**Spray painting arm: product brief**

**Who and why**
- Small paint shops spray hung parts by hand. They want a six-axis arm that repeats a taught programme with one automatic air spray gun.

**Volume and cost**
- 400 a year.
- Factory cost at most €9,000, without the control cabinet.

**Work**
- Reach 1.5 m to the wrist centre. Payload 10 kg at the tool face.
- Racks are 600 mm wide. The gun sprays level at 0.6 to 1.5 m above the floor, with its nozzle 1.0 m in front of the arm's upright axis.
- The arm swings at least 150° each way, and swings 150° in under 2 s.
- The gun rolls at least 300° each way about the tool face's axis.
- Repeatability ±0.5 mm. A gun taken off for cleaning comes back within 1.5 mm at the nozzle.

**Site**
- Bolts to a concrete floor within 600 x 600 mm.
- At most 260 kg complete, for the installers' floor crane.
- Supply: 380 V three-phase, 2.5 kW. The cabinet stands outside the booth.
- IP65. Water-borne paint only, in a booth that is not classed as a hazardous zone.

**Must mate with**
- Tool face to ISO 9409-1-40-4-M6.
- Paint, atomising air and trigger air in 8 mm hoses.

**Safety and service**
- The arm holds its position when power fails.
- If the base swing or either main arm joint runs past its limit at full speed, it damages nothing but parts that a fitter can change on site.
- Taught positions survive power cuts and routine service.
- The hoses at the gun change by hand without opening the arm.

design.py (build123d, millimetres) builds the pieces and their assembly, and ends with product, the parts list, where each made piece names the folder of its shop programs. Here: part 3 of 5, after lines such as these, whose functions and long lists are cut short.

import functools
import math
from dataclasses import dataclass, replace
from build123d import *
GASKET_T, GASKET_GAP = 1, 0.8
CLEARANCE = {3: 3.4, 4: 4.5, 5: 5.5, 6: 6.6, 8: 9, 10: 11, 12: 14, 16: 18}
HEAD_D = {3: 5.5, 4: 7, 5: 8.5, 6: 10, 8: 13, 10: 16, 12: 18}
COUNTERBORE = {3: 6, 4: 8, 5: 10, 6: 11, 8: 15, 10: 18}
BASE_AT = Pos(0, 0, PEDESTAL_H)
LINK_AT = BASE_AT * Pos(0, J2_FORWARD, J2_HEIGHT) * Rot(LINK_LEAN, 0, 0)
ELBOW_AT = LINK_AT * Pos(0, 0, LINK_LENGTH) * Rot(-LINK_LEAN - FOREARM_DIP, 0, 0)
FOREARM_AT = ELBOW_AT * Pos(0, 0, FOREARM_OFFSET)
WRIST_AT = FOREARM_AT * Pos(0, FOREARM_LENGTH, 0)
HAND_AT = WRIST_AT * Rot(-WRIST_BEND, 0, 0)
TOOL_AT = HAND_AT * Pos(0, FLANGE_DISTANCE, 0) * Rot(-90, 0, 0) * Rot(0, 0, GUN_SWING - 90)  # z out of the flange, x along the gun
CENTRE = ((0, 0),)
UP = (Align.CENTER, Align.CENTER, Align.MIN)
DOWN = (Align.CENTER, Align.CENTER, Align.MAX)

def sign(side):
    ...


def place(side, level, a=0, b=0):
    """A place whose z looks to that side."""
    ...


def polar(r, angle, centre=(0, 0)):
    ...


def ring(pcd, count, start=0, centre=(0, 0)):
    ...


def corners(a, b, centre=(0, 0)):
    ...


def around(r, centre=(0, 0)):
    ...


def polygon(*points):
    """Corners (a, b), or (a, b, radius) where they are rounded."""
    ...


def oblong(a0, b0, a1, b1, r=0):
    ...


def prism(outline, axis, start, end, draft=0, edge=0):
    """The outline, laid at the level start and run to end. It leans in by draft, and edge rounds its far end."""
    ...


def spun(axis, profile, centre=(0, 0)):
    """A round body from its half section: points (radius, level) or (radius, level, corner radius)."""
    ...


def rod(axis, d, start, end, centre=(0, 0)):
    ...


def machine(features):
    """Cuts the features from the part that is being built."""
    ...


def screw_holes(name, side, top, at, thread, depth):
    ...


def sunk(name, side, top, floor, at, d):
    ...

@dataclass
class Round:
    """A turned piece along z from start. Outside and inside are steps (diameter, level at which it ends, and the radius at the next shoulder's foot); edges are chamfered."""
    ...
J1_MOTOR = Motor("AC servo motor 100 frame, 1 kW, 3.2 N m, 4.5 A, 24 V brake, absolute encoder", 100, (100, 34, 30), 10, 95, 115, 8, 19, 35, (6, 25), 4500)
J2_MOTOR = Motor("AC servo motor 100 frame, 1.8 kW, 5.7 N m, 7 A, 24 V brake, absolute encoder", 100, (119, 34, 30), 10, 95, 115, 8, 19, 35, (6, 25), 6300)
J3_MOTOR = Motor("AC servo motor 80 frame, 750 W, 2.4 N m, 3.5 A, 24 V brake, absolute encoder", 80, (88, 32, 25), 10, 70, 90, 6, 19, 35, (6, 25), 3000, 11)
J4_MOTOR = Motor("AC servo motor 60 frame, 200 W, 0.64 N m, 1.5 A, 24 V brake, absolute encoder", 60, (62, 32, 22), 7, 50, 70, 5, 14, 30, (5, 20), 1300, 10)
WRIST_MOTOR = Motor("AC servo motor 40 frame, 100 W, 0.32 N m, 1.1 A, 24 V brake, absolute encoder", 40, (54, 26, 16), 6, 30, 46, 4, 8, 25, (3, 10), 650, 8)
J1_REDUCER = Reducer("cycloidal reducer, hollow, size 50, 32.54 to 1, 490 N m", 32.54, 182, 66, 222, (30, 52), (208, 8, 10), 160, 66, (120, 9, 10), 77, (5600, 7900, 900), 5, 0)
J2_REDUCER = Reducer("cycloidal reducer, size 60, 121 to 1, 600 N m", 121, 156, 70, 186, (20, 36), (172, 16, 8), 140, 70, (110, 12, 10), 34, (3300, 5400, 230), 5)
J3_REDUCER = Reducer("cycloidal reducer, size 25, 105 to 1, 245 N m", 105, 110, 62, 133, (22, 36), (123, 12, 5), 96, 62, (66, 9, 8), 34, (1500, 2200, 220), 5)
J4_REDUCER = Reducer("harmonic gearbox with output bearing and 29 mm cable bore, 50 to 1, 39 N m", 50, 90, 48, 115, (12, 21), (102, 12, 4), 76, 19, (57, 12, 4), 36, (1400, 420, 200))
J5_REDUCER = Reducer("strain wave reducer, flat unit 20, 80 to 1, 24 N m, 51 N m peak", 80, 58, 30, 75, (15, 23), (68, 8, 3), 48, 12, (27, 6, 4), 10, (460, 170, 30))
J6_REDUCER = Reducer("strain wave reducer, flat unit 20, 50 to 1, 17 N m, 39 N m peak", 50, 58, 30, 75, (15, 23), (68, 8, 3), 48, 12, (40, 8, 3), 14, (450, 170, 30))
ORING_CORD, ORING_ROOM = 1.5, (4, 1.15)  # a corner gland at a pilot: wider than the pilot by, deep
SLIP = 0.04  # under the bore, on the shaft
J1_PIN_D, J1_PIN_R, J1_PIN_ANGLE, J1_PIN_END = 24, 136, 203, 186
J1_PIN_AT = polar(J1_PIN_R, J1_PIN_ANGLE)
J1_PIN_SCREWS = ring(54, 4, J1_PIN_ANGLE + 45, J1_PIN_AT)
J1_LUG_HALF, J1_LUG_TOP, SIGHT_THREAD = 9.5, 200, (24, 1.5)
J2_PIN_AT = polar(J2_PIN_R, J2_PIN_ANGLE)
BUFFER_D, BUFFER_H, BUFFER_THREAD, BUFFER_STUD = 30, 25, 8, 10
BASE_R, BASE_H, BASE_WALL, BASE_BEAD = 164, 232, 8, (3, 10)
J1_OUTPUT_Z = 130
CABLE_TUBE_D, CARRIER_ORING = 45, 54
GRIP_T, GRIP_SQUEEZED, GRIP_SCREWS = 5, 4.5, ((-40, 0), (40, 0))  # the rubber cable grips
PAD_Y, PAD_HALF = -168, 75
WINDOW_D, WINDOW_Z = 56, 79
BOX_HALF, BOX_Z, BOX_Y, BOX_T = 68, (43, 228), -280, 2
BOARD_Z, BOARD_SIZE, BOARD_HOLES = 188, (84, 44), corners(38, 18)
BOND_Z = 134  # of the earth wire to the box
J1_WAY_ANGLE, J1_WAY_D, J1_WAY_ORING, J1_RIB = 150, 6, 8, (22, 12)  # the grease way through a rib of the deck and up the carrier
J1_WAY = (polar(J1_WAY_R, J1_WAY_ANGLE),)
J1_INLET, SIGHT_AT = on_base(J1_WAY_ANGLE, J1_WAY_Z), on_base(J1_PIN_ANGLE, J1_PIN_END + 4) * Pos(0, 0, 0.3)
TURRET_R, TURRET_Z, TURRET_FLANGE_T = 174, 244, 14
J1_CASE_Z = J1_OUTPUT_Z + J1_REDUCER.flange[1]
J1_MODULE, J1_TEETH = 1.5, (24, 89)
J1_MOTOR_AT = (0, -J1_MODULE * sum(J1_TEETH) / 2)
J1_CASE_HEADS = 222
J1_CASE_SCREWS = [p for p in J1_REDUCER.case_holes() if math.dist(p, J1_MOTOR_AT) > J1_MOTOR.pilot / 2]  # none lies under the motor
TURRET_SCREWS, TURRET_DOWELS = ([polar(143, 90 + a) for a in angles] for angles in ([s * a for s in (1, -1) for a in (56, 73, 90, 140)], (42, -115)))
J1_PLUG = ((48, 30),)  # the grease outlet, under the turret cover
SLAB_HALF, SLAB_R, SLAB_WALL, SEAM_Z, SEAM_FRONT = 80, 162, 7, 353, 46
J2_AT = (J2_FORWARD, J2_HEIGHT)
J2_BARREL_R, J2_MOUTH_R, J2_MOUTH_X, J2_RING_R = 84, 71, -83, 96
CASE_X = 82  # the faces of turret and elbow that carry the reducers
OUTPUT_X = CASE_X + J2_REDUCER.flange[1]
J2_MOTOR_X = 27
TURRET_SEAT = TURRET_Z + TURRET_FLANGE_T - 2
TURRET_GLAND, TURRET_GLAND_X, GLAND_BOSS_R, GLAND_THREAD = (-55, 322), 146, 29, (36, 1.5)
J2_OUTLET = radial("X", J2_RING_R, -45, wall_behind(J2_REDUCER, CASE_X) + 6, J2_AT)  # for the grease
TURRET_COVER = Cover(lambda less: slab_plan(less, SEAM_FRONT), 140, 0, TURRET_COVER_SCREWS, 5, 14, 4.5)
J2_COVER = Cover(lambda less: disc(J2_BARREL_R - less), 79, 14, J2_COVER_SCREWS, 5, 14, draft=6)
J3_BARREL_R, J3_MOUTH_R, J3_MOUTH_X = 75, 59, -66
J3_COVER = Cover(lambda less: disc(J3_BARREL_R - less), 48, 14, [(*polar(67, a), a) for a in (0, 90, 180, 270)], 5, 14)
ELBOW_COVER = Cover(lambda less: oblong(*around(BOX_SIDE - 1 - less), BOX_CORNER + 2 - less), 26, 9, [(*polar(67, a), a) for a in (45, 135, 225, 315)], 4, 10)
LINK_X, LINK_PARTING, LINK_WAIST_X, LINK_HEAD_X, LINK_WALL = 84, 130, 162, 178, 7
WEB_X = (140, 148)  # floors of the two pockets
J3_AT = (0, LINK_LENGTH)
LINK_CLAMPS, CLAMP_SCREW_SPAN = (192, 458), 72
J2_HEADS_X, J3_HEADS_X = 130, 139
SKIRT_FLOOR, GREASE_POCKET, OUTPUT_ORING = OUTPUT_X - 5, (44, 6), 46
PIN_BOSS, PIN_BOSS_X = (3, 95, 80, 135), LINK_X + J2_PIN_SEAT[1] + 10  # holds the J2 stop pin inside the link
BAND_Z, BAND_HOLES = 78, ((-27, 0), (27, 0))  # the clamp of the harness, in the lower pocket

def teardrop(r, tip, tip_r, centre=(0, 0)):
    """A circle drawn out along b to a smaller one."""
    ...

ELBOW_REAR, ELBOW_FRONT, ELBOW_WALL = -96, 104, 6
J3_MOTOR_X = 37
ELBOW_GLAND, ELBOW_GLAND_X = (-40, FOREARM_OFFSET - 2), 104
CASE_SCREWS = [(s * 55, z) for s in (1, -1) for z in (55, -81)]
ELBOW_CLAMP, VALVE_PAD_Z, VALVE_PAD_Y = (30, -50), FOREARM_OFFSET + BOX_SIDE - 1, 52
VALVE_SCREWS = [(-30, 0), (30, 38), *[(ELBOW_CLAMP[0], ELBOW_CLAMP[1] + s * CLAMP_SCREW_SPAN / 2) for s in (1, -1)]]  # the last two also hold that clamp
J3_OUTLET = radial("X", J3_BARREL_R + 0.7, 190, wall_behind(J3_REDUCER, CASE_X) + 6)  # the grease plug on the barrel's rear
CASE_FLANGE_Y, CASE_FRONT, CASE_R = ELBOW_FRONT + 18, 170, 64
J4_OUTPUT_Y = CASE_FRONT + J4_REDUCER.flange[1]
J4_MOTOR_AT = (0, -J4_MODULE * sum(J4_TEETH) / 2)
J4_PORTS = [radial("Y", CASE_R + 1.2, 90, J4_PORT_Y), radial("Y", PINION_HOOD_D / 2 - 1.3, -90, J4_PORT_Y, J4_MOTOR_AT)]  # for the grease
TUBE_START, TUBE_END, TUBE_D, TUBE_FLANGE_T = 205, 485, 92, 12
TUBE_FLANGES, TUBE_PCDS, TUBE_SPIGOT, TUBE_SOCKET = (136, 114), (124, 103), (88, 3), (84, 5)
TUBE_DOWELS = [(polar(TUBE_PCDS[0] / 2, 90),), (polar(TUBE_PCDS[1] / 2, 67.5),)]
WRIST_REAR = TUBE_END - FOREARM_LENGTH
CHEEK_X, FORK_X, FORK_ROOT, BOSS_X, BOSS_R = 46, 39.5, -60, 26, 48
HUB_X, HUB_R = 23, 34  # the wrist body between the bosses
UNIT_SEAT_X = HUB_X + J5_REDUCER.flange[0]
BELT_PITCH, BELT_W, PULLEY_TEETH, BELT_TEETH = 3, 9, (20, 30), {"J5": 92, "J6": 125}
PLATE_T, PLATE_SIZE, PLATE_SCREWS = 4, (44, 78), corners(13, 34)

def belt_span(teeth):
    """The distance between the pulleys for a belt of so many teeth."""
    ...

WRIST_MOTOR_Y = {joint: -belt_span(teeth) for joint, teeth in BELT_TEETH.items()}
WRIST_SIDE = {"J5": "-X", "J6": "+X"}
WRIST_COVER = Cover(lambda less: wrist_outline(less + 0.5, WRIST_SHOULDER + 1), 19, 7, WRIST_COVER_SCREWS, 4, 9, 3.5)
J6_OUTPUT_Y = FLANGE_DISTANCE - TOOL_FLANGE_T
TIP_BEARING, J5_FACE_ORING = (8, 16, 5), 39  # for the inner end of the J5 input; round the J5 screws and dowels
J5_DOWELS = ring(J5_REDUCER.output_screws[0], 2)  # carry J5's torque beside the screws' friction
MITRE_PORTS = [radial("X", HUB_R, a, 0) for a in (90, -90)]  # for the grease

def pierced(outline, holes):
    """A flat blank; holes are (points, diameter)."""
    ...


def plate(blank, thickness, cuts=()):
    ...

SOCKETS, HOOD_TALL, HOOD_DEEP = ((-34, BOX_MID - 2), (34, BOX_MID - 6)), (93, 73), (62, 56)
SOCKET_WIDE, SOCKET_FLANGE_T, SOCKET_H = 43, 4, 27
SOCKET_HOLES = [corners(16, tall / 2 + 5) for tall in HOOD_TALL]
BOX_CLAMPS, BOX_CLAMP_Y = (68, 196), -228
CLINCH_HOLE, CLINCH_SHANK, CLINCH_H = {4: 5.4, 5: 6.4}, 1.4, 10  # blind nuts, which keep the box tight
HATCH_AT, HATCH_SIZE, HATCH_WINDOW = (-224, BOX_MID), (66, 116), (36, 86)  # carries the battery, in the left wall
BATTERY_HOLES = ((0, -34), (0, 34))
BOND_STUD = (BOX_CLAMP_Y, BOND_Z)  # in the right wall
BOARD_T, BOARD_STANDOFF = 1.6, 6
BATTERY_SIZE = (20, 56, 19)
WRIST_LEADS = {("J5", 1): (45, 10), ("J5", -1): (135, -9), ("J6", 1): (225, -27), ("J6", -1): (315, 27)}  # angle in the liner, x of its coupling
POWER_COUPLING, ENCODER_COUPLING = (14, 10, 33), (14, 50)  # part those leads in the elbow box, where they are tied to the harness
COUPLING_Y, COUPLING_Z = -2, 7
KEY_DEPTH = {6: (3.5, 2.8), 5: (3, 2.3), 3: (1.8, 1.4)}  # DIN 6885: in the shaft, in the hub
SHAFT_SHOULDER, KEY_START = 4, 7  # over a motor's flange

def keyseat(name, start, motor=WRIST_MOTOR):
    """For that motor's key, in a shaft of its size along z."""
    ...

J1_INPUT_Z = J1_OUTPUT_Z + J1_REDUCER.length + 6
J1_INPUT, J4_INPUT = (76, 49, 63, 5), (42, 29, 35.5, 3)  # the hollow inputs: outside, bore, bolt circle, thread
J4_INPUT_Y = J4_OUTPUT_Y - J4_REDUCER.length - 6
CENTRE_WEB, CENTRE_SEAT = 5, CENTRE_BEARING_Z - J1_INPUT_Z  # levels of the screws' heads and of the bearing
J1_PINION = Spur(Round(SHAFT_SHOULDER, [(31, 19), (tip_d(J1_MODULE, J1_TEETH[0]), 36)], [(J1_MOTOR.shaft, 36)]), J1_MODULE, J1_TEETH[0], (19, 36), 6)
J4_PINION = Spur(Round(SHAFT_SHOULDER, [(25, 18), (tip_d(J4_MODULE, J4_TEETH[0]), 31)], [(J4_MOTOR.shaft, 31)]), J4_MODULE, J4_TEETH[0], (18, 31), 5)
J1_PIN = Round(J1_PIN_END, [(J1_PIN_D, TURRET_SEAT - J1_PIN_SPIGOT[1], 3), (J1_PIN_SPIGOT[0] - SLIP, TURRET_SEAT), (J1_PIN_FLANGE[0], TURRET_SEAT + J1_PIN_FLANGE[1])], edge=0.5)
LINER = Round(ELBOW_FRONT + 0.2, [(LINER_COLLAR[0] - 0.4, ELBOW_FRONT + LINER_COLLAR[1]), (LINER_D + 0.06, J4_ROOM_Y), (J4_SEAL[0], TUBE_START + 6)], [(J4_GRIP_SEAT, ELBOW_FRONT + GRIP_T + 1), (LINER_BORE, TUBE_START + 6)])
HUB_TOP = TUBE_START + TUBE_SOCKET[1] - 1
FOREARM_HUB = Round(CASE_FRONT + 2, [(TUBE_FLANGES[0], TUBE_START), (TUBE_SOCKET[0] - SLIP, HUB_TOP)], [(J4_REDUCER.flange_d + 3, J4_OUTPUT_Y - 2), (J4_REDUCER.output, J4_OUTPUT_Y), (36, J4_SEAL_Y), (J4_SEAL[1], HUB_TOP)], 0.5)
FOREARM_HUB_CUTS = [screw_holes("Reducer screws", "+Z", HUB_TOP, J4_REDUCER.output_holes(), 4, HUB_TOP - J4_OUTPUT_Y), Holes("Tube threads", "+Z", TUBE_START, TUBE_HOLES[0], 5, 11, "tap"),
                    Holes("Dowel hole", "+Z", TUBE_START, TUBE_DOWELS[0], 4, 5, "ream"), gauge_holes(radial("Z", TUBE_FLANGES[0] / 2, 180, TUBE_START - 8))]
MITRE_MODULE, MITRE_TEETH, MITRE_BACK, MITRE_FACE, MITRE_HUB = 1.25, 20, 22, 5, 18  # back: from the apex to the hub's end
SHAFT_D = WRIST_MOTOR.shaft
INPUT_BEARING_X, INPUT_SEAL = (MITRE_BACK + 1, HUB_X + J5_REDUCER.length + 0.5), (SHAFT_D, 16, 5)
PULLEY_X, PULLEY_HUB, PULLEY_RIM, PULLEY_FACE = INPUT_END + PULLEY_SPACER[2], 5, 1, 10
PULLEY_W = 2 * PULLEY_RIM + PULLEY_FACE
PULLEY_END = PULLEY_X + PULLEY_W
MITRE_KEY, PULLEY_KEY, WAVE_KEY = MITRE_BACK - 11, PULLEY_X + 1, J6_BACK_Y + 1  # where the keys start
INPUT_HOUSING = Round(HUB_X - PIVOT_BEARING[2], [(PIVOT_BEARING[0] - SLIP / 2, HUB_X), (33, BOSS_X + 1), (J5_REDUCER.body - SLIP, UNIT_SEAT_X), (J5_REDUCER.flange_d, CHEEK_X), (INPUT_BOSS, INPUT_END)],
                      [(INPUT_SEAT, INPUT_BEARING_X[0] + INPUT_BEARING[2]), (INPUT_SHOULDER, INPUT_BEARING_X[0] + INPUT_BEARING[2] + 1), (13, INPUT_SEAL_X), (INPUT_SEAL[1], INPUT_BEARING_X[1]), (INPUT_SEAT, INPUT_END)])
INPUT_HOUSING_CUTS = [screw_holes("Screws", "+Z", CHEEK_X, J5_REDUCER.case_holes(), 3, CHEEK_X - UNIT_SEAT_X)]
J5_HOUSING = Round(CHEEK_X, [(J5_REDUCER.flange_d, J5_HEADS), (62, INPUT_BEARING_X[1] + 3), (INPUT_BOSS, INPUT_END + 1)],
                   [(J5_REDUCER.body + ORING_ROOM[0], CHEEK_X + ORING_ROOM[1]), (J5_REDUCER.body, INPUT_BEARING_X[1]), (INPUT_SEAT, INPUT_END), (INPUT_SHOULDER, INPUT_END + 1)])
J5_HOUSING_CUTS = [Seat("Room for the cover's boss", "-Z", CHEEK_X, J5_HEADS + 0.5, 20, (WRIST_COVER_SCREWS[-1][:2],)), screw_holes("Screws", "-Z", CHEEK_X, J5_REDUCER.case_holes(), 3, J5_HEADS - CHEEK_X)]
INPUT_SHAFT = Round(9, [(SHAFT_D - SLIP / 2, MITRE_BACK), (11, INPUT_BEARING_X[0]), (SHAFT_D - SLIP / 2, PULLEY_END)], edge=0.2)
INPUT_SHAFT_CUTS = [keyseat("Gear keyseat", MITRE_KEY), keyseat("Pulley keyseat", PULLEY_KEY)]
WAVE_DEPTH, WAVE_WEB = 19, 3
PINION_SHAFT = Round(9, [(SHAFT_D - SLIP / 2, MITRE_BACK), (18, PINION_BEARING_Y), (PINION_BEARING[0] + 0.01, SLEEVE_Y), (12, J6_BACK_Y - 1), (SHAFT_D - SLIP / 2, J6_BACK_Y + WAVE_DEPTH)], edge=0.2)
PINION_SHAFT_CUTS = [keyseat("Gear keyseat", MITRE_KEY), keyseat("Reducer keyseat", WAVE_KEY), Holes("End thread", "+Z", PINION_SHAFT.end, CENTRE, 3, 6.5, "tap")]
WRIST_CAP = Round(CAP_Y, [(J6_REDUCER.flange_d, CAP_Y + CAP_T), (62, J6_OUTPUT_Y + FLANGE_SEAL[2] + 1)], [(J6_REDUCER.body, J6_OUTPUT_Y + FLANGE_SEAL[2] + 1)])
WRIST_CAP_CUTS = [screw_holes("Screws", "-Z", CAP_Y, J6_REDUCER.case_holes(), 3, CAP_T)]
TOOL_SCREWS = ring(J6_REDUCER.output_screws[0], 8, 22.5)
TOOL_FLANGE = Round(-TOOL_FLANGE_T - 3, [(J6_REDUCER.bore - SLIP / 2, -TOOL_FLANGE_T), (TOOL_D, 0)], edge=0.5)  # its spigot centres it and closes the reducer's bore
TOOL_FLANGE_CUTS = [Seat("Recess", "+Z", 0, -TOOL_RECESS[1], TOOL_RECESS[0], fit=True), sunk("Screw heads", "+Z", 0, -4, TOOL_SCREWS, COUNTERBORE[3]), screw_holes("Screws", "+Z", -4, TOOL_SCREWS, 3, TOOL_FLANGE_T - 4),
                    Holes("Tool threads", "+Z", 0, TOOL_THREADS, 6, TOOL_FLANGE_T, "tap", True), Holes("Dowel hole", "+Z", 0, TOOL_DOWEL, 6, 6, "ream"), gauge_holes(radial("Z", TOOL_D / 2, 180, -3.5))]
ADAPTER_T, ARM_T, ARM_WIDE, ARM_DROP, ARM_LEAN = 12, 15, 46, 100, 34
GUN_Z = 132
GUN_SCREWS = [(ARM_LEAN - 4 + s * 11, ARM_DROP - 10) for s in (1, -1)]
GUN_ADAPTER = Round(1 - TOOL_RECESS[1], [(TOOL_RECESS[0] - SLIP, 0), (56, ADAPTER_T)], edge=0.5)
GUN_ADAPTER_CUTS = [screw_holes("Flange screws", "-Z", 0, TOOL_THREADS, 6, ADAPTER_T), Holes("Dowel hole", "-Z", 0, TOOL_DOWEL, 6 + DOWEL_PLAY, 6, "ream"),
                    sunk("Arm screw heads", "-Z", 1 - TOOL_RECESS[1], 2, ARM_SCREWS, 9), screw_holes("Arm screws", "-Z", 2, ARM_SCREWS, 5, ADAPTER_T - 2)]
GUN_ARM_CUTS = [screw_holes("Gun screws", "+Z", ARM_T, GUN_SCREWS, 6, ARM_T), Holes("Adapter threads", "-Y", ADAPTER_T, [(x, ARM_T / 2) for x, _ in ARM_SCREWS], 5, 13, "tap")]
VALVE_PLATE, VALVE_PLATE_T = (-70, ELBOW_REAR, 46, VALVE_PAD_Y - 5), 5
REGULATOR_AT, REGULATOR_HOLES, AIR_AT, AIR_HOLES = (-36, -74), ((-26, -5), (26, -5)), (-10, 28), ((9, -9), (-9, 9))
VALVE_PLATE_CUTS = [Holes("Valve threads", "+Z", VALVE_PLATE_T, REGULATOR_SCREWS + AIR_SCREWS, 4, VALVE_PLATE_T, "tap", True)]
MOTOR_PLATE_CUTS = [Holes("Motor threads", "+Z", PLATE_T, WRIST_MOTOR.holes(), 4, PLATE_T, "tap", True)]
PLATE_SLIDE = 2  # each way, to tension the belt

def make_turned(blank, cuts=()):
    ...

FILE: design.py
def make_cable_liner():
    return make_turned(LINER)


def make_forearm_hub():
    return make_turned(FOREARM_HUB, FOREARM_HUB_CUTS)


def make_input_housing():
    return make_turned(INPUT_HOUSING, INPUT_HOUSING_CUTS)


def make_j5_input_housing():
    return make_turned(J5_HOUSING, J5_HOUSING_CUTS)


def make_input_shaft():
    return make_turned(INPUT_SHAFT, INPUT_SHAFT_CUTS)


def make_pinion_shaft():
    return make_turned(PINION_SHAFT, PINION_SHAFT_CUTS)


def make_wrist_cap():
    return make_turned(WRIST_CAP, WRIST_CAP_CUTS)


def make_tool_flange():
    return make_turned(TOOL_FLANGE, TOOL_FLANGE_CUTS)


def make_gun_adapter():
    return make_turned(GUN_ADAPTER, GUN_ADAPTER_CUTS)


def gun_arm_blank():
    half = ARM_WIDE / 2
    return polygon((-half, ADAPTER_T), (half, ADAPTER_T), (half, ADAPTER_T + 8, 20), (half + ARM_LEAN, ARM_DROP, 4), (ARM_LEAN - half - 4, ARM_DROP, 4), (-half, ADAPTER_T + 14, 20))


def make_gun_arm():
    return plate(gun_arm_blank(), ARM_T, GUN_ARM_CUTS)


def valve_plate_blank():
    return pierced(oblong(*VALVE_PLATE, 8), [(VALVE_SCREWS, CLEARANCE[5])])


def make_valve_plate():
    return plate(valve_plate_blank(), VALVE_PLATE_T, VALVE_PLATE_CUTS)


def motor_plate_blank():
    with BuildSketch() as blank:
        RectangleRounded(*PLATE_SIZE, 4)
        Circle(WRIST_MOTOR.pilot / 2 + 0.15, mode=Mode.SUBTRACT)
        with Locations(PLATE_SCREWS):
            SlotCenterToCenter(2 * PLATE_SLIDE, CLEARANCE[4], mode=Mode.SUBTRACT)
    return blank.sketch


def make_motor_plate():
    return plate(motor_plate_blank(), PLATE_T, MOTOR_PLATE_CUTS)

# ---------------------------------------------------------------- bought: motors and reducers
def make_motor(motor):
    """Flange, stator and plugs."""
    half, stator = motor.frame / 2, motor.lengths[0]
    with BuildPart() as case:
        with BuildSketch():
            RectangleRounded(motor.frame, motor.frame, 0.1 * motor.frame)
            Circle(0.675 * motor.frame, mode=Mode.INTERSECT)
        extrude(amount=-stator)
        with Locations((0, 0, -motor.flange_t)):
            with Locations(motor.holes()):
                Cylinder(HEAD_D[motor.screw] / 2 + 1, stator, align=DOWN, mode=Mode.SUBTRACT)
            with Locations(corners(half, half)):
                Box(*[motor.frame - motor.pcd / math.sqrt(2) + 0.7 * HEAD_D[motor.screw]] * 2, stator, align=DOWN, mode=Mode.SUBTRACT)
        with Locations(motor.holes()):
            Cylinder(CLEARANCE[motor.screw] / 2, motor.flange_t, align=DOWN, mode=Mode.SUBTRACT)
        add(Round(0, [(motor.pilot - SLIP / 2, motor.pilot_h)]).solid())
        for lead in (1, -1):
            x, _, z = motor.socket(lead)
            with Locations((x, half + motor.plug_h / 2 - 0.5, z)):
                Box(max(0.17 * motor.frame, motor.plug_h + 1), motor.plug_h + 1, 0.2 * motor.frame, align=DOWN)
        with Locations((0, 0, -1.5 * motor.flange_t)):
            Cylinder(0.26 * motor.frame, stator - 2.5 * motor.flange_t, align=DOWN, mode=Mode.SUBTRACT)
        Cylinder(motor.shaft / 2 + 1.1, 3 * stator, mode=Mode.SUBTRACT)
    return case.part


def make_brake(motor):
    return Round(-sum(motor.lengths[:2]), [(0.9 * motor.frame, -motor.lengths[0])], [(motor.shaft + 2.2, -motor.lengths[0])], 0.8).solid()


def make_encoder(motor):
    front, r = -sum(motor.lengths[:2]), 0.37 * motor.frame
    return spun("Z", [(0, -motor.length), (r - 1, -motor.length, 0.06 * motor.frame), (r, front), (4, front), (4, front - 9), (0, front - 9)])


def make_rotor(motor):
    """Shaft and magnets; the keyway looks along x."""
    brake_end, journal = -sum(motor.lengths[:2]), motor.shaft + 2
    with BuildPart() as rotor:
        add(Round(brake_end - 8, [(7, brake_end), (journal, motor.flange_t + 1 - motor.lengths[0]), (0.52 * motor.frame - 1, -1.5 * motor.flange_t - 1), (journal, SHAFT_SHOULDER), (motor.shaft, motor.shaft_length)]).solid())
        machine([keyseat("", KEY_START, motor)])
        if motor is not WRIST_MOTOR:
            add(rod("Z", motor.key[0], motor.shaft_length - 14, motor.shaft_length), mode=Mode.SUBTRACT)
    return rotor.part


def make_key(motor):
    """DIN 6885 A, drawn where it lies in the motor's shaft."""
    return keyseat("", KEY_START, motor).cutters()[0]


def make_reducer_case(unit):
    with BuildPart() as case:
        add(Round(-unit.length + (unit.output_length == unit.length), [(unit.body - SLIP / 2, -unit.flange[1]), (unit.flange_d, -unit.flange[0]), (unit.body - SLIP / 2, -unit.proud)], edge=0.4).solid())
        add(rod("Z", unit.output + 0.2, -unit.output_length - 0.2, 0), mode=Mode.SUBTRACT)
        add(rod("Z", unit.bore, -unit.length, 0), mode=Mode.SUBTRACT)
        with Locations((0, 0, -unit.flange[0])):
            with Locations(unit.case_holes()):
                thread = unit.case_screws[2]
                Cylinder((thread if unit is J1_REDUCER else CLEARANCE[thread]) / 2, unit.flange[1] - unit.flange[0], align=DOWN, mode=Mode.SUBTRACT)
    return case.part


CARRIER_HEADS = 53  # depth of the J1 carrier's screw seats under its output face
INPUT_RACE = (88, -58, -46)  # the bearing of the J1 input in the carrier: diameter, from, to


def output_threads(unit):
    return (TOOL_SCREWS if unit is J6_REDUCER else unit.output_holes()), unit.output_screws[2], min(2.2 * unit.output_screws[2] + 1, unit.output_length - 2)


def make_reducer_output(unit):
    points, thread, depth = output_threads(unit)
    with BuildPart() as output:
        add(Round(-unit.output_length, [(unit.output - SLIP / 2, 0)], [(unit.bore, -12), (52, 0)] if unit is J1_REDUCER else [(unit.bore, 0)], 0.4).solid())
        if unit is J1_REDUCER:
            machine([screw_holes("", "+Z", 0, points, thread, CARRIER_HEADS), sunk("", "-Z", -unit.length, -CARRIER_HEADS, points, 17)])
            add(rod("Z", INPUT_RACE[0] + 0.2, INPUT_RACE[1] - 0.1, INPUT_RACE[2] + 0.1), mode=Mode.SUBTRACT)
            add([rod("Z", J1_WAY_D, -unit.length, 0, (-x, y)) for x, y in J1_WAY], mode=Mode.SUBTRACT)
        else:
            with Locations(points):
                Cylinder(thread / 2, depth, align=DOWN, mode=Mode.SUBTRACT)
        if unit is J5_REDUCER:
            with Locations(J5_DOWELS):
                Cylinder(2, 5.5, align=DOWN, mode=Mode.SUBTRACT)
    return output.part


def make_hollow_input(unit, sizes):
    outside, bore, pcd, thread = sizes
    back = -unit.length - 6
    with BuildPart() as shaft:
        add(Round(back, [(outside - SLIP / 2, -unit.length - 0.3), (unit.bore - 0.2, -12.3 if unit is J1_REDUCER else -0.5)], [(bore, -12.3 if unit is J1_REDUCER else -0.5)]).solid())
        if unit is J1_REDUCER:
            add(Round(INPUT_RACE[1], [INPUT_RACE[::2]], [(bore + 2, INPUT_RACE[2])]).solid())
        with Locations((0, 0, back)):
            with Locations(ring(pcd, 6)):
                Cylinder(thread / 2, 2.4 * thread if unit is J1_REDUCER else 5.5, align=UP, mode=Mode.SUBTRACT)
    return shaft.part


INPUT_GEAR_END = 66  # over the motor's flange


def make_input_gear(motor):
    """The cycloidal reducer's input gear, bored for the motor's shaft and held on it by a draw screw."""
    floor = motor.shaft_length + 0.5
    with BuildPart() as gear:
        add(Round(SHAFT_SHOULDER, [(J2_REDUCER.bore - 1, floor + 6), (20, INPUT_GEAR_END)], [(motor.shaft, floor), (CLEARANCE[6], floor + 10), (COUNTERBORE[6], INPUT_GEAR_END)]).solid())
        add(prism(oblong(0, -3, motor.shaft / 2 + KEY_DEPTH[6][1], 3), "Z", SHAFT_SHOULDER, floor), mode=Mode.SUBTRACT)
    return gear.part


def keyway(start, end):
    """In a hub of the wrist's drives."""
    wide = WRIST_MOTOR.key[0]
    return prism(oblong(0, -wide / 2, SHAFT_D / 2 + KEY_DEPTH[wide][1], wide / 2), "Z", start, end)


def make_j5_wave_input():
    with BuildPart() as shaft:
        add(Round(HUB_X - PULLEY_END, [(SHAFT_D - 0.01, HUB_X - INPUT_BEARING_X[1]), (J5_REDUCER.bore - 0.2, -0.2), (SHAFT_D - 0.01, TIP_BEARING[2] - 0.2)], edge=0.2).solid())
        machine([keyseat("", HUB_X - PULLEY_KEY - WRIST_MOTOR.key[1])])
    return shaft.part


def make_j6_wave_input():
    back, floor = -J6_REDUCER.length, WAVE_DEPTH - J6_REDUCER.length
    with BuildPart() as hub:
        add(Round(back, [(J6_REDUCER.bore - 0.2, -4)], [(SHAFT_D, floor), (CLEARANCE[3], floor + WAVE_WEB), (COUNTERBORE[3], -4)]).solid())
        add(keyway(back, floor), mode=Mode.SUBTRACT)
    return hub.part


# ---------------------------------------------------------------- bought: wrist gearing
PULLEY_SIZES = {20: (18, 23, -PULLEY_HUB / 2), 30: (0, 32, PULLEY_W / 2)}  # hub, rim, level of the set screw
BELT_LAND, BELT_BACK, BELT_TOOTH, GROOVE_DEPTH = 0.38, 0.8, ((0.5, 1.1), (0.95, 0)), 1.28
MITRE_SET, SET_SCREW = MITRE_BACK - 4, (3, 3)  # the keys drive; a set screw on each keeps its hub in place


def pulley_r(teeth):
    return teeth * BELT_PITCH / (2 * math.pi) - BELT_LAND


def make_pulley(teeth):
    """Its hub, if it has one, lies under z = 0."""
    hub, rim, level = PULLEY_SIZES[teeth]
    start, steps = -PULLEY_HUB if hub else 0, [(hub, 0), (rim, PULLEY_RIM), (2 * pulley_r(teeth), PULLEY_W - PULLEY_RIM), (rim, PULLEY_W)]
    with BuildPart() as pulley:
        add(Round(start, [step for step in steps if step[0]], [(SHAFT_D, PULLEY_W)], 0.2).solid())
        with BuildSketch(Plane.XY.offset(PULLEY_RIM)):
            with PolarLocations(pulley_r(teeth), teeth):
                SlotOverall(2 * GROOVE_DEPTH, 1.9)
        extrude(amount=PULLEY_FACE, mode=Mode.SUBTRACT)
        add([keyway(start, PULLEY_W), rod("X", SET_SCREW[0], 0, rim, (0, level))], mode=Mode.SUBTRACT)
    return pulley.part


def make_belt(teeth):
    """Round the motor's pulley at the origin and the large one along x."""
    (r1, r2), span = (n * BELT_PITCH / (2 * math.pi) for n in PULLEY_TEETH), belt_span(teeth)
    a = math.asin((r1 - r2) / span)
    run, wrap = span * math.cos(a), r2 * (math.pi - 2 * a)

    def on_loop(s, h):
        if s < run:
            return (r1 + h) * math.sin(a) + s * math.cos(a), (r1 + h) * math.cos(a) - s * math.sin(a)
        if s < run + wrap:
            return polar(r2 + h, math.degrees(math.pi / 2 - a - (s - run) / r2), (span, 0))
        if s < 2 * run + wrap:
            s -= run + wrap
            return span + (r2 + h) * math.sin(a) - s * math.cos(a), -(r2 + h) * math.cos(a) - s * math.sin(a)
        return polar(r1 + h, math.degrees(a - math.pi / 2 - (s - 2 * run - wrap) / r1))

    tooth = [(-u, h) for u, h in BELT_TOOTH[::-1]] + list(BELT_TOOTH)
    inside = [on_loop((k + 0.5) * BELT_PITCH + u, -BELT_LAND - h) for k in range(teeth) for u, h in tooth]
    with BuildPart() as belt:
        extrude(teardrop(r1 + BELT_BACK, span, r2 + BELT_BACK).rotate(Axis.Z, -90), BELT_W / 2, both=True)
        extrude(Face(Wire.make_polygon(inside)), BELT_W, both=True, mode=Mode.SUBTRACT)
    return belt.part


def make_mitre_gear():
    """Its apex is the origin, its hub points up z, and a tooth lies on x."""
    pitch = MITRE_MODULE * MITRE_TEETH / 2
    toe, slant = 1 - MITRE_FACE / (pitch * math.sqrt(2)), MITRE_MODULE / math.sqrt(2)
    heel = lambda h: (pitch + h * slant, pitch - h * slant)  # on the back cone, h modules over the pitch line
    small = lambda h: tuple(toe * v for v in heel(h))
    flank = [(-1.25, 0.42), (0, 0.85), (1, 1.27), (1.3, 1.42)]  # half a gap, in modules
    section = [Vector(heel(h)[0], s * w * MITRE_MODULE, heel(h)[1]) for s in (1, -1) for h, w in flank[::s]]
    gap = Solid.make_loft([Wire.make_polygon([p * f for p in section]) for f in (0.9 * toe, 1.05)], True)
    with BuildPart() as gear:
        add(spun("Z", [(SHAFT_D / 2, small(-2)[1]), small(-2), small(1), heel(1), heel(-2.2), (MITRE_HUB / 2, heel(-2.2)[1]), (MITRE_HUB / 2, MITRE_BACK), (SHAFT_D / 2, MITRE_BACK)]))
        add([gap.rotate(Axis.Z, 360 * (k + 0.5) / MITRE_TEETH) for k in range(MITRE_TEETH)], mode=Mode.SUBTRACT)
        add([keyway(0, MITRE_BACK), rod("X", SET_SCREW[0], 0, MITRE_HUB, (0, MITRE_SET))], mode=Mode.SUBTRACT)
    return gear.part


# ---------------------------------------------------------------- bought: standard parts
def make_ring(bore, outside, width, edge=0.2):
    return Round(0, [(outside, width)], [(bore, width)], edge).solid()


def make_bearing_ring(size, inner):
    bore, outside, width = size
    split = bore + 0.32 * (outside - bore)
    return make_ring(bore, split, width) if inner else make_ring(split + 0.1, outside, width)


def make_lip_seal(size):
    r, h, w = size[0] / 2, (size[1] - size[0]) / 2, size[2]
    return spun("Z", [(r + a * h, b * w) for a, b in ((0.2, 0), (0.93, 0), (1, 0.1), (1, 1), (0.75, 1), (0.72, 0.3), (0.35, 0.3), (0.35, 0.95), (0.2, 0.95), (0, 0.7), (0.2, 0.3))])


def make_o_ring(bore, cord=ORING_CORD):
    with BuildPart() as seal:
        Torus((bore + cord) / 2, cord / 2)
    return seal.part


def hexagon(across_flats):
    with BuildSketch() as sketch:
        RegularPolygon(across_flats / 2, 6, major_radius=False)
    return sketch.sketch


KEY_SIZE = {3: 2.5, 4: 3, 5: 4, 6: 5, 8: 6, 10: 8}
NUT_SIZE = {3: (5.5, 2.4), 6: (10, 5.2), 12: (18, 7.5), 16: (24, 14.8)}


@functools.cache
def make_cap_screw(d, length):
    """ISO 4762."""
    tip, head = min(0.12 * d, 0.6), HEAD_D[d] / 2
    with BuildPart() as screw:
        add(spun("Z", [(0, -length), (d / 2 - tip, -length), (d / 2, tip - length), (d / 2, 0), (head, 0), (head, 0.9 * d), (head - 0.09 * d, d), (0, d)]))
        add(prism(hexagon(KEY_SIZE[d]), "Z", 0.45 * d, d), mode=Mode.SUBTRACT)
    return screw.part


def make_set_screw(d, length):
    """ISO 4026."""
    with BuildPart() as screw:
        add(spun("Z", [(0, -length), (0.38 * d, -length), (d / 2, 0.12 * d - length), (d / 2, 0), (0, 0)]))
        add(prism(hexagon(d / 2), "Z", -0.4 * length, 0), mode=Mode.SUBTRACT)
    return screw.part


def hex_head(across_flats, height):
    r, c = across_flats / 2, 0.06 * across_flats
    with BuildPart() as head:
        add(prism(hexagon(across_flats), "Z", 0, height))
        add(spun("Z", [(0, 0), (r - 0.01, 0), (1.16 * r, c), (1.16 * r, height - c), (r - 0.01, height), (0, height)]), mode=Mode.INTERSECT)
    return head.part


def make_hex_bolt(d, length):
    """ISO 4017."""
    with BuildPart() as bolt:
        add(hex_head(*NUT_SIZE[d]))
        add(spun("Z", [(0, -length), (d / 2 - 0.6, -length), (d / 2, 0.6 - length), (d / 2, 0), (0, 0)]))
    return bolt.part


def make_nut(d):
    """ISO 4032."""
    with BuildPart() as nut:
        add(hex_head(*NUT_SIZE[d]))
        Cylinder(d / 2, 4 * d, mode=Mode.SUBTRACT)
    return nut.part


def make_dowel(d, length):
    """ISO 2338, m6."""
    return Round(0, [(d + 0.01, length)], edge=0.1 * d).solid()


def make_grease_plug():
    """DIN 906, M10 x 1."""
    with BuildPart() as plug:
        add(Round(-8, [(10, 0)], edge=0.4).solid())
        add(prism(hexagon(5), "Z", -4, 0), mode=Mode.SUBTRACT)
    return plug.part


def make_sight_glass():
    """Its thread lies under z = 0."""
    with BuildPart() as glass:
        add(Round(-BASE_WALL, [(SIGHT_THREAD[0], 0), (30, 2)], edge=0.5).solid())
        add(prism(hexagon(26), "Z", 2, 7))
        add(rod("Z", 19, -BASE_WALL, 4), mode=Mode.SUBTRACT)
    return glass.part


def make_buffer():
    return spun("Z", [(0, -BUFFER_STUD), (BUFFER_THREAD / 2 - 0.6, -BUFFER_STUD), (BUFFER_THREAD / 2, 0.6 - BUFFER_STUD), (BUFFER_THREAD / 2, 0), (BUFFER_D / 2, 0), (BUFFER_D / 2, BUFFER_H, 3), (0, BUFFER_H)])


def make_earth_tag():
    with BuildPart() as tag:
        add(plate(pierced(teardrop(6, -13, 3), [(CENTRE, 6.4)]), 1))
        add(rod("Y", 5.5, -17, -8, (0, 2.75)))
    return tag.part


STANDOFFS = {"Board": (3, BOARD_STANDOFF, 6, 5), "Box": (6, PAD_Y - BOX_Y - BOX_T, 10, 12)}  # thread, length, stud, depth of the tapped end


def make_standoff(d, length, stud, depth):
    with BuildPart() as post:
        add(prism(hexagon(NUT_SIZE[d][0]), "Z", 0, length))
        add(rod("Z", d, -stud, 0))
        add(rod("Z", d, length - depth, length), mode=Mode.SUBTRACT)
    return post.part


def make_clinch_nut(d):
    """Blind; its shank lies in the sheet, under z = 0."""
    hole = CLINCH_HOLE[d] / 2
    return spun("Z", [(d / 2, -CLINCH_SHANK), (hole, -CLINCH_SHANK), (hole, 0), (hole + 1, 0), (hole + 1, CLINCH_H, 1), (0, CLINCH_H), (0, CLINCH_H - 1.5), (d / 2, CLINCH_H - 1.5)])


def make_stud(d, length):
    """Self-clinching, flush with the sheet's far face at z = 0."""
    return spun("Z", [(0, 0), (d / 2, 0), (d / 2, length - 0.1 * d), (0.4 * d, length), (0, length)])


def make_encoder_coupling():
    """A plug and its socket, screwed together."""
    d, length = ENCODER_COUPLING
    return Round(0, [(d - 5, 6), (d - 2, 18), (d, length - 18), (d - 2, length - 6), (d - 5, length)], edge=0.6).solid()


def make_power_coupling():
    """Two rows of three crimped contacts, latched together. The smaller half, on the wrist's lead, passes the liner."""
    wide, high, length = POWER_COUPLING
    with BuildPart() as coupling:
        with BuildSketch():
            RectangleRounded(wide + 2, high + 2, 1)
        extrude(amount=length - 10)
        with BuildSketch():
            RectangleRounded(wide, high, 1)
        extrude(amount=length)
        with Locations((0, high / 2 + 1.5, length - 2)):
            Box(4, 3, 16, align=DOWN)
    return coupling.part


def make_battery():
    with BuildPart() as pack:
        add(plate(pierced(oblong(-8, -39, 8, 39, 3), [(BATTERY_HOLES, CLEARANCE[3])]), 2))
        add(prism(oblong(-BATTERY_SIZE[0] / 2, -BATTERY_SIZE[1] / 2, BATTERY_SIZE[0] / 2, BATTERY_SIZE[1] / 2, 2), "Z", 0, BATTERY_SIZE[2], edge=1.5))
    return pack.part


# ---------------------------------------------------------------- bought: connectors, conduit fittings, regulators and gun
HOOD_GLAND, HOOD_ENTRY = ((34, 26), (28, 22)), 21  # glands: across, long; their axis from the hood's top
GLAND_BORE, GLAND_LENGTH, CONDUIT_D, HOSE_CONDUIT_D = 28, 38, 34, 28
CLAMP_HALF_H, CLAMP_SIZE, CLAMP_PITCH, CLAMP_POST = 17, (86, 16), 30, 26
BAND_W, BAND_T = 14, 1.5
CLAMP_BITE = 0.6  # clamps and band close so far under their conduits' size


def make_socket(k):
    """The bulkhead housing with its gasket, insert and locking levers; z looks out of the box, and y is up."""
    wide, half = SOCKET_WIDE / 2, HOOD_TALL[k] / 2
    with BuildPart() as socket:
        add(plate(pierced(oblong(-wide, -half - 10, wide, half + 10, 5), [(SOCKET_HOLES[k], CLEARANCE[4])]), SOCKET_FLANGE_T))
        add(prism(oblong(1 - wide, 1.5 - half, wide - 1, half - 1.5, 4), "Z", 0, SOCKET_H))
        add(prism(oblong(-16, 6.5 - half, 16, half - 6.5, 2), "Z", -12, SOCKET_H + 10))
        for s in (1, -1):
            add(prism(oblong(s * 20, 10.5 - half, s * 23.5, half - 10.5), "Z", 12, 19))
            add(prism(oblong(s * 22, 6.5 - half, s * 25, half - 6.5, 1), "Z", 15, SOCKET_H + 9))
    return socket.part


def hood_entry(k):
    return place("-Y", -HOOD_TALL[k] / 2 - 2, 0, HOOD_DEEP[k] - HOOD_ENTRY)


def make_hood(k):
    wide, half = SOCKET_WIDE / 2, HOOD_TALL[k] / 2
    with BuildPart() as hood:
        add(prism(oblong(-wide, -half, wide, half, 6), "Z", 0, HOOD_DEEP[k], 1, 3))
        add(prism(oblong(-16.1, 6.4 - half, 16.1, half - 6.4, 2), "Z", 0, 10.1), mode=Mode.SUBTRACT)
        add(hood_entry(k) * rod("Z", 36, -18, 0))
        add(hood_entry(k) * rod("Z", 25, -26, 0), mode=Mode.SUBTRACT)
    return hood.part


def make_cable_gland(across, length, cable):
    with BuildPart() as gland:
        add(spun("Z", [(0, -8), (12.5, -8), (12.5, 0), (across / 2 - 3, 0), (across / 2 - 3, length, 4), (0, length)]))
        add(prism(hexagon(across - 4), "Z", 0, 5))
        add(prism(hexagon(across - 4), "Z", 9, length - 6))
        add(rod("Z", cable + 0.4, -8, length), mode=Mode.SUBTRACT)
    return gland.part


def make_conduit_gland():
    with BuildPart() as gland:
        add(Round(-12, [(GLAND_THREAD[0], 0), (41, 14), (45, 22), (42, 26), (45, GLAND_LENGTH)], [(GLAND_BORE, 12), (CONDUIT_D + 0.6, GLAND_LENGTH)], 0.8).solid())
        add(plate(pierced(hexagon(44), [(CENTRE, 38)]), 8))
    return gland.part


def make_clamp_half():
    """One half of a twin clamp; the conduits run along y, over its face at z = CLAMP_HALF_H."""
    long, wide = CLAMP_SIZE
    with BuildPart() as half:
        add(prism(polygon((-long / 2, 0), (long / 2, 0), (long / 2, CLAMP_HALF_H), (-long / 2, CLAMP_HALF_H)), "Y", -wide / 2, wide / 2))
        add([rod("Y", HOSE_CONDUIT_D - CLAMP_BITE, -wide, wide, (s * CLAMP_PITCH / 2, CLAMP_HALF_H)) for s in (1, -1)], mode=Mode.SUBTRACT)
        add([rod("Z", CLEARANCE[5], 0, CLAMP_HALF_H, (s * CLAMP_SCREW_SPAN / 2, 0)) for s in (1, -1)], mode=Mode.SUBTRACT)
    return half.part


def make_band():
    """A saddle over the harness conduit, which runs along y."""
    r, foot = (CONDUIT_D - CLAMP_BITE) / 2, BAND_HOLES[1][0] + 7
    with BuildPart() as band:
        add(plate(pierced(oblong(-foot, -BAND_W / 2, foot, BAND_W / 2, 3), [(BAND_HOLES, CLEARANCE[5])]), BAND_T))
        for grow, mode in ((BAND_T, Mode.ADD), (0, Mode.SUBTRACT)):
            add([rod("Y", 2 * (r + grow), -BAND_W / 2, BAND_W / 2, (0, r)), prism(oblong(-r - grow, 0, r + grow, r), "Y", -BAND_W / 2, BAND_W / 2)], mode=mode)
        add(prism(oblong(-foot, -5, foot, 0), "Y", -BAND_W, BAND_W), mode=Mode.SUBTRACT)
    return band.part


REGULATOR_H, REGULATOR_FOOT, AIR_H, AIR_HALF = 21, 6, 26, 15
PORT_D, PORT_DEPTH = 10, 9  # M10 x 1
REGULATOR_PORTS = [place("+X", 21, 9, REGULATOR_H), place("+Y", 18, 0, REGULATOR_H)]  # paint in, paint out
AIR_PORTS = [place(side, -AIR_HALF, 0, CLAMP_HALF_H) for side in ("-Y", "-X")]  # in, out


def ports(places):
    return [at * rod("Z", PORT_D, -PORT_DEPTH, 0) for at in places]


def make_regulator():
    """Its spring bonnet points to the rear."""
    with BuildPart() as regulator:
        add(plate(pierced(oblong(-32, -14, 32, 9, 4), [(REGULATOR_HOLES, CLEARANCE[4])]), REGULATOR_FOOT))
        add(spun("Y", [(0, -42), (16, -42, 5), (18, -16), (20, -16), (20, -10), (18, -10), (18, 18, 2), (0, 18)], (0, REGULATOR_H)))
        add(REGULATOR_PORTS[0] * rod("Z", 16, -10, 0))
        add(ports(REGULATOR_PORTS), mode=Mode.SUBTRACT)
    return regulator.part


def make_air_regulator():
    """Sets the atomising air."""
    with BuildPart() as regulator:
        add(plate(pierced(oblong(*around(AIR_HALF), 3), [(AIR_HOLES, CLEARANCE[4])]), AIR_H))
        add(spun("X", [(0, AIR_HALF), (8, AIR_HALF), (8, AIR_HALF + 4), (11, AIR_HALF + 4), (10, AIR_HALF + 16, 2), (0, AIR_HALF + 16)], (0, AIR_H / 2)))
        add(ports(AIR_PORTS), mode=Mode.SUBTRACT)
    return regulator.part


GUN_HALF, GUN_TIP, FAN_KNOB_X, FITTING_H = 26, 188, 120, 18
GUN_PORTS = [place("+Y", GUN_HALF, x, GUN_Z + z) for x, z in ((28, -16), (52, 0), (28, 12))]  # atomising air, paint, trigger air
FAN_PORT = place("-Z", GUN_Z - 18, FAN_KNOB_X)


def make_gun():
    """An automatic air spray gun, in the tool's frame: needle knob, air cylinder, body, neck and air cap with its horns."""
    with BuildPart() as gun:
        add(spun("X", [(0, -24), (12, -24, 3), (12, -10), (8, -10), (8, -4), (23, -4, 4), (24, 20), (0, 20)], (0, GUN_Z)))
        add(prism(oblong(-GUN_HALF, ARM_DROP + 1, GUN_HALF, GUN_Z + 31, 9), "X", 12, 92, edge=4))
        add(spun("X", [(0, 88), (22, 88), (16, 104), (14, 130), (14, 146), (18, 148), (18, 170, 2), (11, 172), (9, 178), (0, 178)], (0, GUN_Z)))
        add([prism(oblong(-4, GUN_Z + s * 7, 4, GUN_Z + s * 14, 2), "X", 170, GUN_TIP, 6) for s in (1, -1)])
        add(prism(oblong(ARM_LEAN - 22, ARM_DROP - 18, ARM_LEAN + 16, ARM_DROP + 12, 4), "Y", ARM_T / 2, ARM_T / 2 + 11))
        add([rod("Y", 6, ARM_T / 2, ARM_T / 2 + 11, p) for p in GUN_SCREWS], mode=Mode.SUBTRACT)
        add(rod("Z", 14, GUN_Z - 18, GUN_Z, (FAN_KNOB_X, 0)))
        add(ports([*GUN_PORTS, FAN_PORT]), mode=Mode.SUBTRACT)
    return gun.part


def make_fitting():
    """A push-in fitting, M10 x 1, for an 8 mm hose."""
    with BuildPart() as fitting:
        add(Round(-7, [(PORT_D, 0), (13, FITTING_H - 4), (10.5, FITTING_H - 2), (14, FITTING_H)], [(5, 3), (8.2, FITTING_H)]).solid())
        add(plate(pierced(hexagon(14), [(CENTRE, 11)]), 6))
    return fitting.part


def make_fan_knob():
    return Round(-7, [(PORT_D, 0), (12, 5), (18, 17)], edge=1).solid()


# ---------------------------------------------------------------- where the units stand
SHOULDER_AT = BASE_AT * Pos(0, *J2_AT)
J1_UNIT = BASE_AT * Pos(0, 0, J1_OUTPUT_Z) * Rot(0, 180, 0)
J2_UNIT, J3_UNIT = (frame * place("+X", OUTPUT_X) for frame in (SHOULDER_AT, ELBOW_AT))
J2_OUTPUT_AT, J3_OUTPUT_AT = (LINK_AT * place("+X", OUTPUT_X, *at) for at in ((0, 0), J3_AT))
J4_UNIT = FOREARM_AT * place("+Y", J4_OUTPUT_Y)
J5_UNIT, J5_OUTPUT_AT = (frame * place("+X", -HUB_X) for frame in (WRIST_AT, HAND_AT))
J6_UNIT = HAND_AT * place("+Y", J6_OUTPUT_Y)
MOTORS = {"J1": J1_MOTOR, "J2": J2_MOTOR, "J3": J3_MOTOR, "J4": J4_MOTOR, "J5": WRIST_MOTOR, "J6": WRIST_MOTOR}
REDUCERS = {"J1": J1_REDUCER, "J2": J2_REDUCER, "J3": J3_REDUCER, "J4": J4_REDUCER, "J5": J5_REDUCER, "J6": J6_REDUCER}
MOTOR_AT = {
    "J1": BASE_AT * Pos(*J1_MOTOR_AT, TURRET_Z) * Rot(0, 180, 0),
    "J2": SHOULDER_AT * place("+X", J2_MOTOR_X) * Rot(0, 0, 90),
    "J3": ELBOW_AT * place("+X", J3_MOTOR_X) * Rot(0, 0, 90),
    "J4": FOREARM_AT * place("+Y", ELBOW_FRONT, *J4_MOTOR_AT) * Rot(0, 0, 180),
    **{j: WRIST_AT * place(side, sign(side) * CHEEK_X, WRIST_MOTOR_Y[j]) for j, side in WRIST_SIDE.items()},
}
ROTOR_AT = {**MOTOR_AT, "J1": MOTOR_AT["J1"] * Rot(0, 0, 180 / J1_TEETH[0])}
CENTRE_GEAR_AT = BASE_AT * Pos(0, 0, J1_INPUT_Z) * Rot(0, 0, -90)
J4_GEAR_AT = FOREARM_AT * place("-Y", J4_INPUT_Y)
ALONG_FOREARM, ALONG_J6 = FOREARM_AT * place("+Y", 0), HAND_AT * place("+Y", 0)
J1_PIN_UNIT, J2_PIN_UNIT = BASE_AT * Pos(*J1_PIN_AT) * Rot(0, 0, J1_PIN_ANGLE), LINK_AT * place("+X", 0, *J2_PIN_AT)
J5_INPUT_AT, J6_DRIVE_AT = WRIST_AT * place("-X", 0), HAND_AT * place("+X", 0)
J6_INPUT_AT = ALONG_J6 * Rot(0, 0, 180 / MITRE_TEETH)
SMALL_PULLEYS = [MOTOR_AT[j] * Pos(0, 0, PULLEY_X - CHEEK_X) for j in WRIST_SIDE]
LARGE_PULLEYS = [frame * Pos(0, 0, PULLEY_X) for frame in (J5_INPUT_AT, J6_DRIVE_AT)]
BELT_LEVEL = PULLEY_X - CHEEK_X + PULLEY_W / 2
COVERS = {  # name: its sizes, the face it closes, its body
    "Turret cover": (TURRET_COVER, [BASE_AT * Pos(0, 0, SEAM_Z)], "turret"),
    "J2 motor cover": (J2_COVER, [SHOULDER_AT * place("-X", J2_MOUTH_X)], "turret"),
    "J3 motor cover": (J3_COVER, [ELBOW_AT * place("-X", J3_MOUTH_X)], "elbow"),
    "Elbow cover": (ELBOW_COVER, [FOREARM_AT * place("-Y", ELBOW_REAR)], "elbow"),
    "Wrist cover": (WRIST_COVER, [WRIST_AT * place(side, sign(side) * CHEEK_X) for side in WRIST_SIDE.values()], "forearm"),
}
BOARD_AT = BASE_AT * place("-Y", PAD_Y - BOARD_STANDOFF, 0, BOARD_Z)
HATCH_FACE = BASE_AT * place("+X", -BOX_HALF, *HATCH_AT)  # z looks into the box
BATTERY_AT = HATCH_FACE * Pos(0, 0, -GASKET_GAP)
BOND_AT = [BASE_AT * place("-Y", PAD_Y, 0, BOND_Z) * Rot(0, 0, 90), BASE_AT * place("-X", BOX_HALF - BOX_T, *BOND_STUD) * Rot(0, 0, 90)]
SOCKET_AT = [BASE_AT * place("-Y", BOX_Y, *p) for p in SOCKETS]
HOOD_GLAND_AT = [at * Pos(0, 0, SOCKET_H) * hood_entry(k) for k, at in enumerate(SOCKET_AT)]
SUPPLY_D = (17, 13)  # the orange cables
GLAND_AT = [BASE_AT * place("+X", TURRET_GLAND_X, *TURRET_GLAND), ELBOW_AT * place("+X", ELBOW_GLAND_X, *ELBOW_GLAND)]
VALVE_PLATE_AT = ELBOW_AT * Pos(0, 0, VALVE_PAD_Z)
CLAMP_AT = [*[BASE_AT * place("+X", BOX_HALF, BOX_CLAMP_Y, z) for z in BOX_CLAMPS], *[LINK_AT * place("+X", LINK_WAIST_X + CLAMP_POST, 0, z) for z in LINK_CLAMPS],
            VALVE_PLATE_AT * Pos(*ELBOW_CLAMP, VALVE_PLATE_T) * Rot(0, 0, 90)]
CLAMP_HOLES = [(s * CLAMP_SCREW_SPAN / 2, 0) for s in (1, -1)]
BAND_AT = LINK_AT * place("+X", WEB_X[0], 0, BAND_Z)

COUPLING_AT = {lead: FOREARM_AT * place("+Y", COUPLING_Y, x, COUPLING_Z) * Rot(0, 0, 180) for lead, (_, x) in WRIST_LEADS.items()}
PLUG_AT = [BASE_AT * Pos(*J1_PLUG[0], TURRET_Z), LINK_AT * place("+X", WEB_X[0]), LINK_AT * place("+X", WEB_X[1], *J3_AT),
           *[at * Pos(0, 0, -1) for at in (BASE_AT * J1_INLET, BASE_AT * J2_OUTLET, ELBOW_AT * J3_OUTLET, *[FOREARM_AT * at for at in J4_PORTS], *[HAND_AT * at for at in MITRE_PORTS])]]
TUBE_DOWEL_AT = [ALONG_FOREARM * Pos(*at, level - 5) for (at,), level in zip(TUBE_DOWELS, (TUBE_START, TUBE_END))]
WRIST_KEYS = [*[(MOTOR_AT[j], KEY_START) for j in WRIST_SIDE], (J5_INPUT_AT, PULLEY_KEY), (J6_DRIVE_AT, PULLEY_KEY), (J6_DRIVE_AT, MITRE_KEY), (J6_INPUT_AT, MITRE_KEY), (J6_INPUT_AT, WAVE_KEY)]
ARM_AT = TOOL_AT * Pos(0, ARM_T / 2, 0) * Rot(90, 0, 0)
REGULATOR_UNIT, AIR_UNIT = (VALVE_PLATE_AT * Pos(*at, VALVE_PLATE_T) for at in (REGULATOR_AT, AIR_AT))
FITTING_AT = [frame * at for frame, places in ((TOOL_AT, GUN_PORTS), (REGULATOR_UNIT, REGULATOR_PORTS), (AIR_UNIT, AIR_PORTS)) for at in places]
J1_GRIP_FACES = [BASE_AT * place("-Y", PAD_Y, 0, WINDOW_Z), BASE_AT * Pos(0, 0, TURRET_Z)]
GRIP_SCREW_AT = [face * Pos(*p) for face in J1_GRIP_FACES for p in GRIP_SCREWS]
GRIP_WASHER_T = 1.2
O_RINGS = {  # name: the face with its gland, the pilot, the body
    "J1 reducer O-ring": (BASE_AT * place("-Z", J1_CASE_Z), J1_REDUCER.body, "turret"),
    "J2 reducer O-ring": (SHOULDER_AT * place("+X", CASE_X), J2_REDUCER.body, "turret"),
    "J3 reducer O-ring": (ELBOW_AT * place("+X", CASE_X), J3_REDUCER.body, "elbow"),
    "J4 reducer O-ring": (FOREARM_AT * place("+Y", CASE_FRONT), J4_REDUCER.body, "elbow"),
    "J1 carrier O-ring": (BASE_AT * Pos(0, 0, J1_OUTPUT_Z), CARRIER_ORING, "frame"),
    "J1 grease way O-ring": (BASE_AT * Pos(*J1_WAY[0], J1_OUTPUT_Z), J1_WAY_ORING, "frame"),
    "J2 output O-ring": (LINK_AT * place("-X", OUTPUT_X), OUTPUT_ORING, "lower link"),
    "J3 output O-ring": (LINK_AT * place("-X", OUTPUT_X, *J3_AT), OUTPUT_ORING, "lower link"),
    "Hub O-ring": (FOREARM_AT * place("-Y", TUBE_START), TUBE_SOCKET[0], "forearm"),
    "Wrist O-ring": (WRIST_AT * place("-Y", WRIST_REAR), TUBE_SPIGOT[0], "forearm"),
    **{f"{j} fork O-ring": (WRIST_AT * place(side, sign(side) * UNIT_SEAT_X), J5_REDUCER.body, "forearm") for j, side in WRIST_SIDE.items()},
    "J5 housing O-ring": (WRIST_AT * place("+X", -CHEEK_X), J5_REDUCER.body, "forearm"),
    "J5 output O-ring": (HAND_AT * place("-X", -HUB_X), J5_FACE_ORING, "wrist"),
    **{f"{j} motor O-ring": (MOTOR_AT[j] * Rot(180, 0, 0), MOTORS[j].pilot, body) for j, body in (("J1", "turret"), ("J2", "turret"), ("J3", "elbow"), ("J4", "elbow"))},
}


def pattern(frame, side, level, points):
    return [frame * place(side, level, *p) for p in points]


def motor_screws(joint):
    return pattern(MOTOR_AT[joint], "-Z", -MOTORS[joint].flange_t, MOTORS[joint].holes())


def cover_screws(name):
    cover, faces, body = COVERS[name]
    return (cover.thread, {4: 16, 5: 25}[cover.thread], [at for face in faces for at in pattern(face, "+Z", GASKET_GAP + cover.ledge, cover.points)], body)


END_WASHER_T = 2
# Cap screws are class 12.9. They, the set screws and the buffers' studs are set with medium threadlocker, which also seals those that reach a gear room
# (J1 carrier, J3 motor). The compound has no piece of its own
SCREWS = {  # name: thread, length, where the heads bear, body
    "J1 carrier screw": (10, 70, pattern(J1_UNIT, "-Z", -CARRIER_HEADS, J1_REDUCER.output_holes()), "frame"),
    "Centre gear screw": (5, 14, pattern(CENTRE_GEAR_AT, "+Z", CENTRE_WEB, ring(J1_INPUT[2], 6)), "J1 input"),
    "J1 case screw": (10, 60, pattern(BASE_AT, "+Z", J1_CASE_HEADS, J1_CASE_SCREWS), "turret"),
    "J1 pinion screw": (6, 14, pattern(ROTOR_AT["J1"], "+Z", J1_PINION.blank.end + END_WASHER_T, CENTRE), "J1 rotor"),
    "J1 motor screw": (8, 20, motor_screws("J1"), "turret"),
    "Turret screw": (10, 30, pattern(BASE_AT, "+Z", TURRET_SEAT, TURRET_SCREWS), "turret"),
    "J1 stop screw": (8, 20, pattern(BASE_AT, "+Z", J1_PIN.end, J1_PIN_SCREWS), "turret"),
    "J2 stop screw": (6, 20, pattern(J2_PIN_UNIT, "+Z", PIN_BOSS_X, CENTRE), "lower link"),
    "J2 case screw": (8, 30, pattern(J2_UNIT, "+Z", -J2_REDUCER.flange[0], J2_REDUCER.case_holes()), "turret"),
    "J2 draw screw": (6, 20, pattern(MOTOR_AT["J2"], "+Z", J2_MOTOR.shaft_length + 10.5, CENTRE), "J2 rotor"),
    "J2 motor screw": (8, 20, motor_screws("J2"), "turret"),
    "J2 output screw": (10, 30, pattern(LINK_AT, "+X", J2_HEADS_X, J2_REDUCER.output_holes()), "lower link"),
    "J3 case screw": (5, 25, pattern(J3_UNIT, "+Z", -J3_REDUCER.flange[0], J3_REDUCER.case_holes()), "elbow"),
    "J3 draw screw": (6, 20, pattern(MOTOR_AT["J3"], "+Z", J3_MOTOR.shaft_length + 10.5, CENTRE), "J3 rotor"),
    "J3 motor screw": (6, 25, motor_screws("J3"), "elbow"),
    "J3 output screw": (8, 35, pattern(LINK_AT, "+X", J3_HEADS_X, J3_REDUCER.output_holes(J3_AT)), "lower link"),
    "J4 gear screw": (3, 12, pattern(J4_GEAR_AT, "+Z", 8, ring(J4_INPUT[2], 6)), "J4 input"),
    "J4 case screw": (4, 20, pattern(J4_UNIT, "+Z", -J4_REDUCER.flange[0], J4_REDUCER.case_holes()), "elbow"),
    "J4 pinion screw": (5, 12, pattern(MOTOR_AT["J4"], "+Z", J4_PINION.blank.end + END_WASHER_T, CENTRE), "J4 rotor"),
    "J4 motor screw": (5, 16, motor_screws("J4"), "elbow"),
    "Gear case screw": (8, 25, pattern(FOREARM_AT, "+Y", CASE_FLANGE_Y - 4, CASE_SCREWS), "elbow"),
    "Hub screw": (4, 25, pattern(ALONG_FOREARM, "+Z", HUB_TOP, J4_REDUCER.output_holes()), "forearm"),
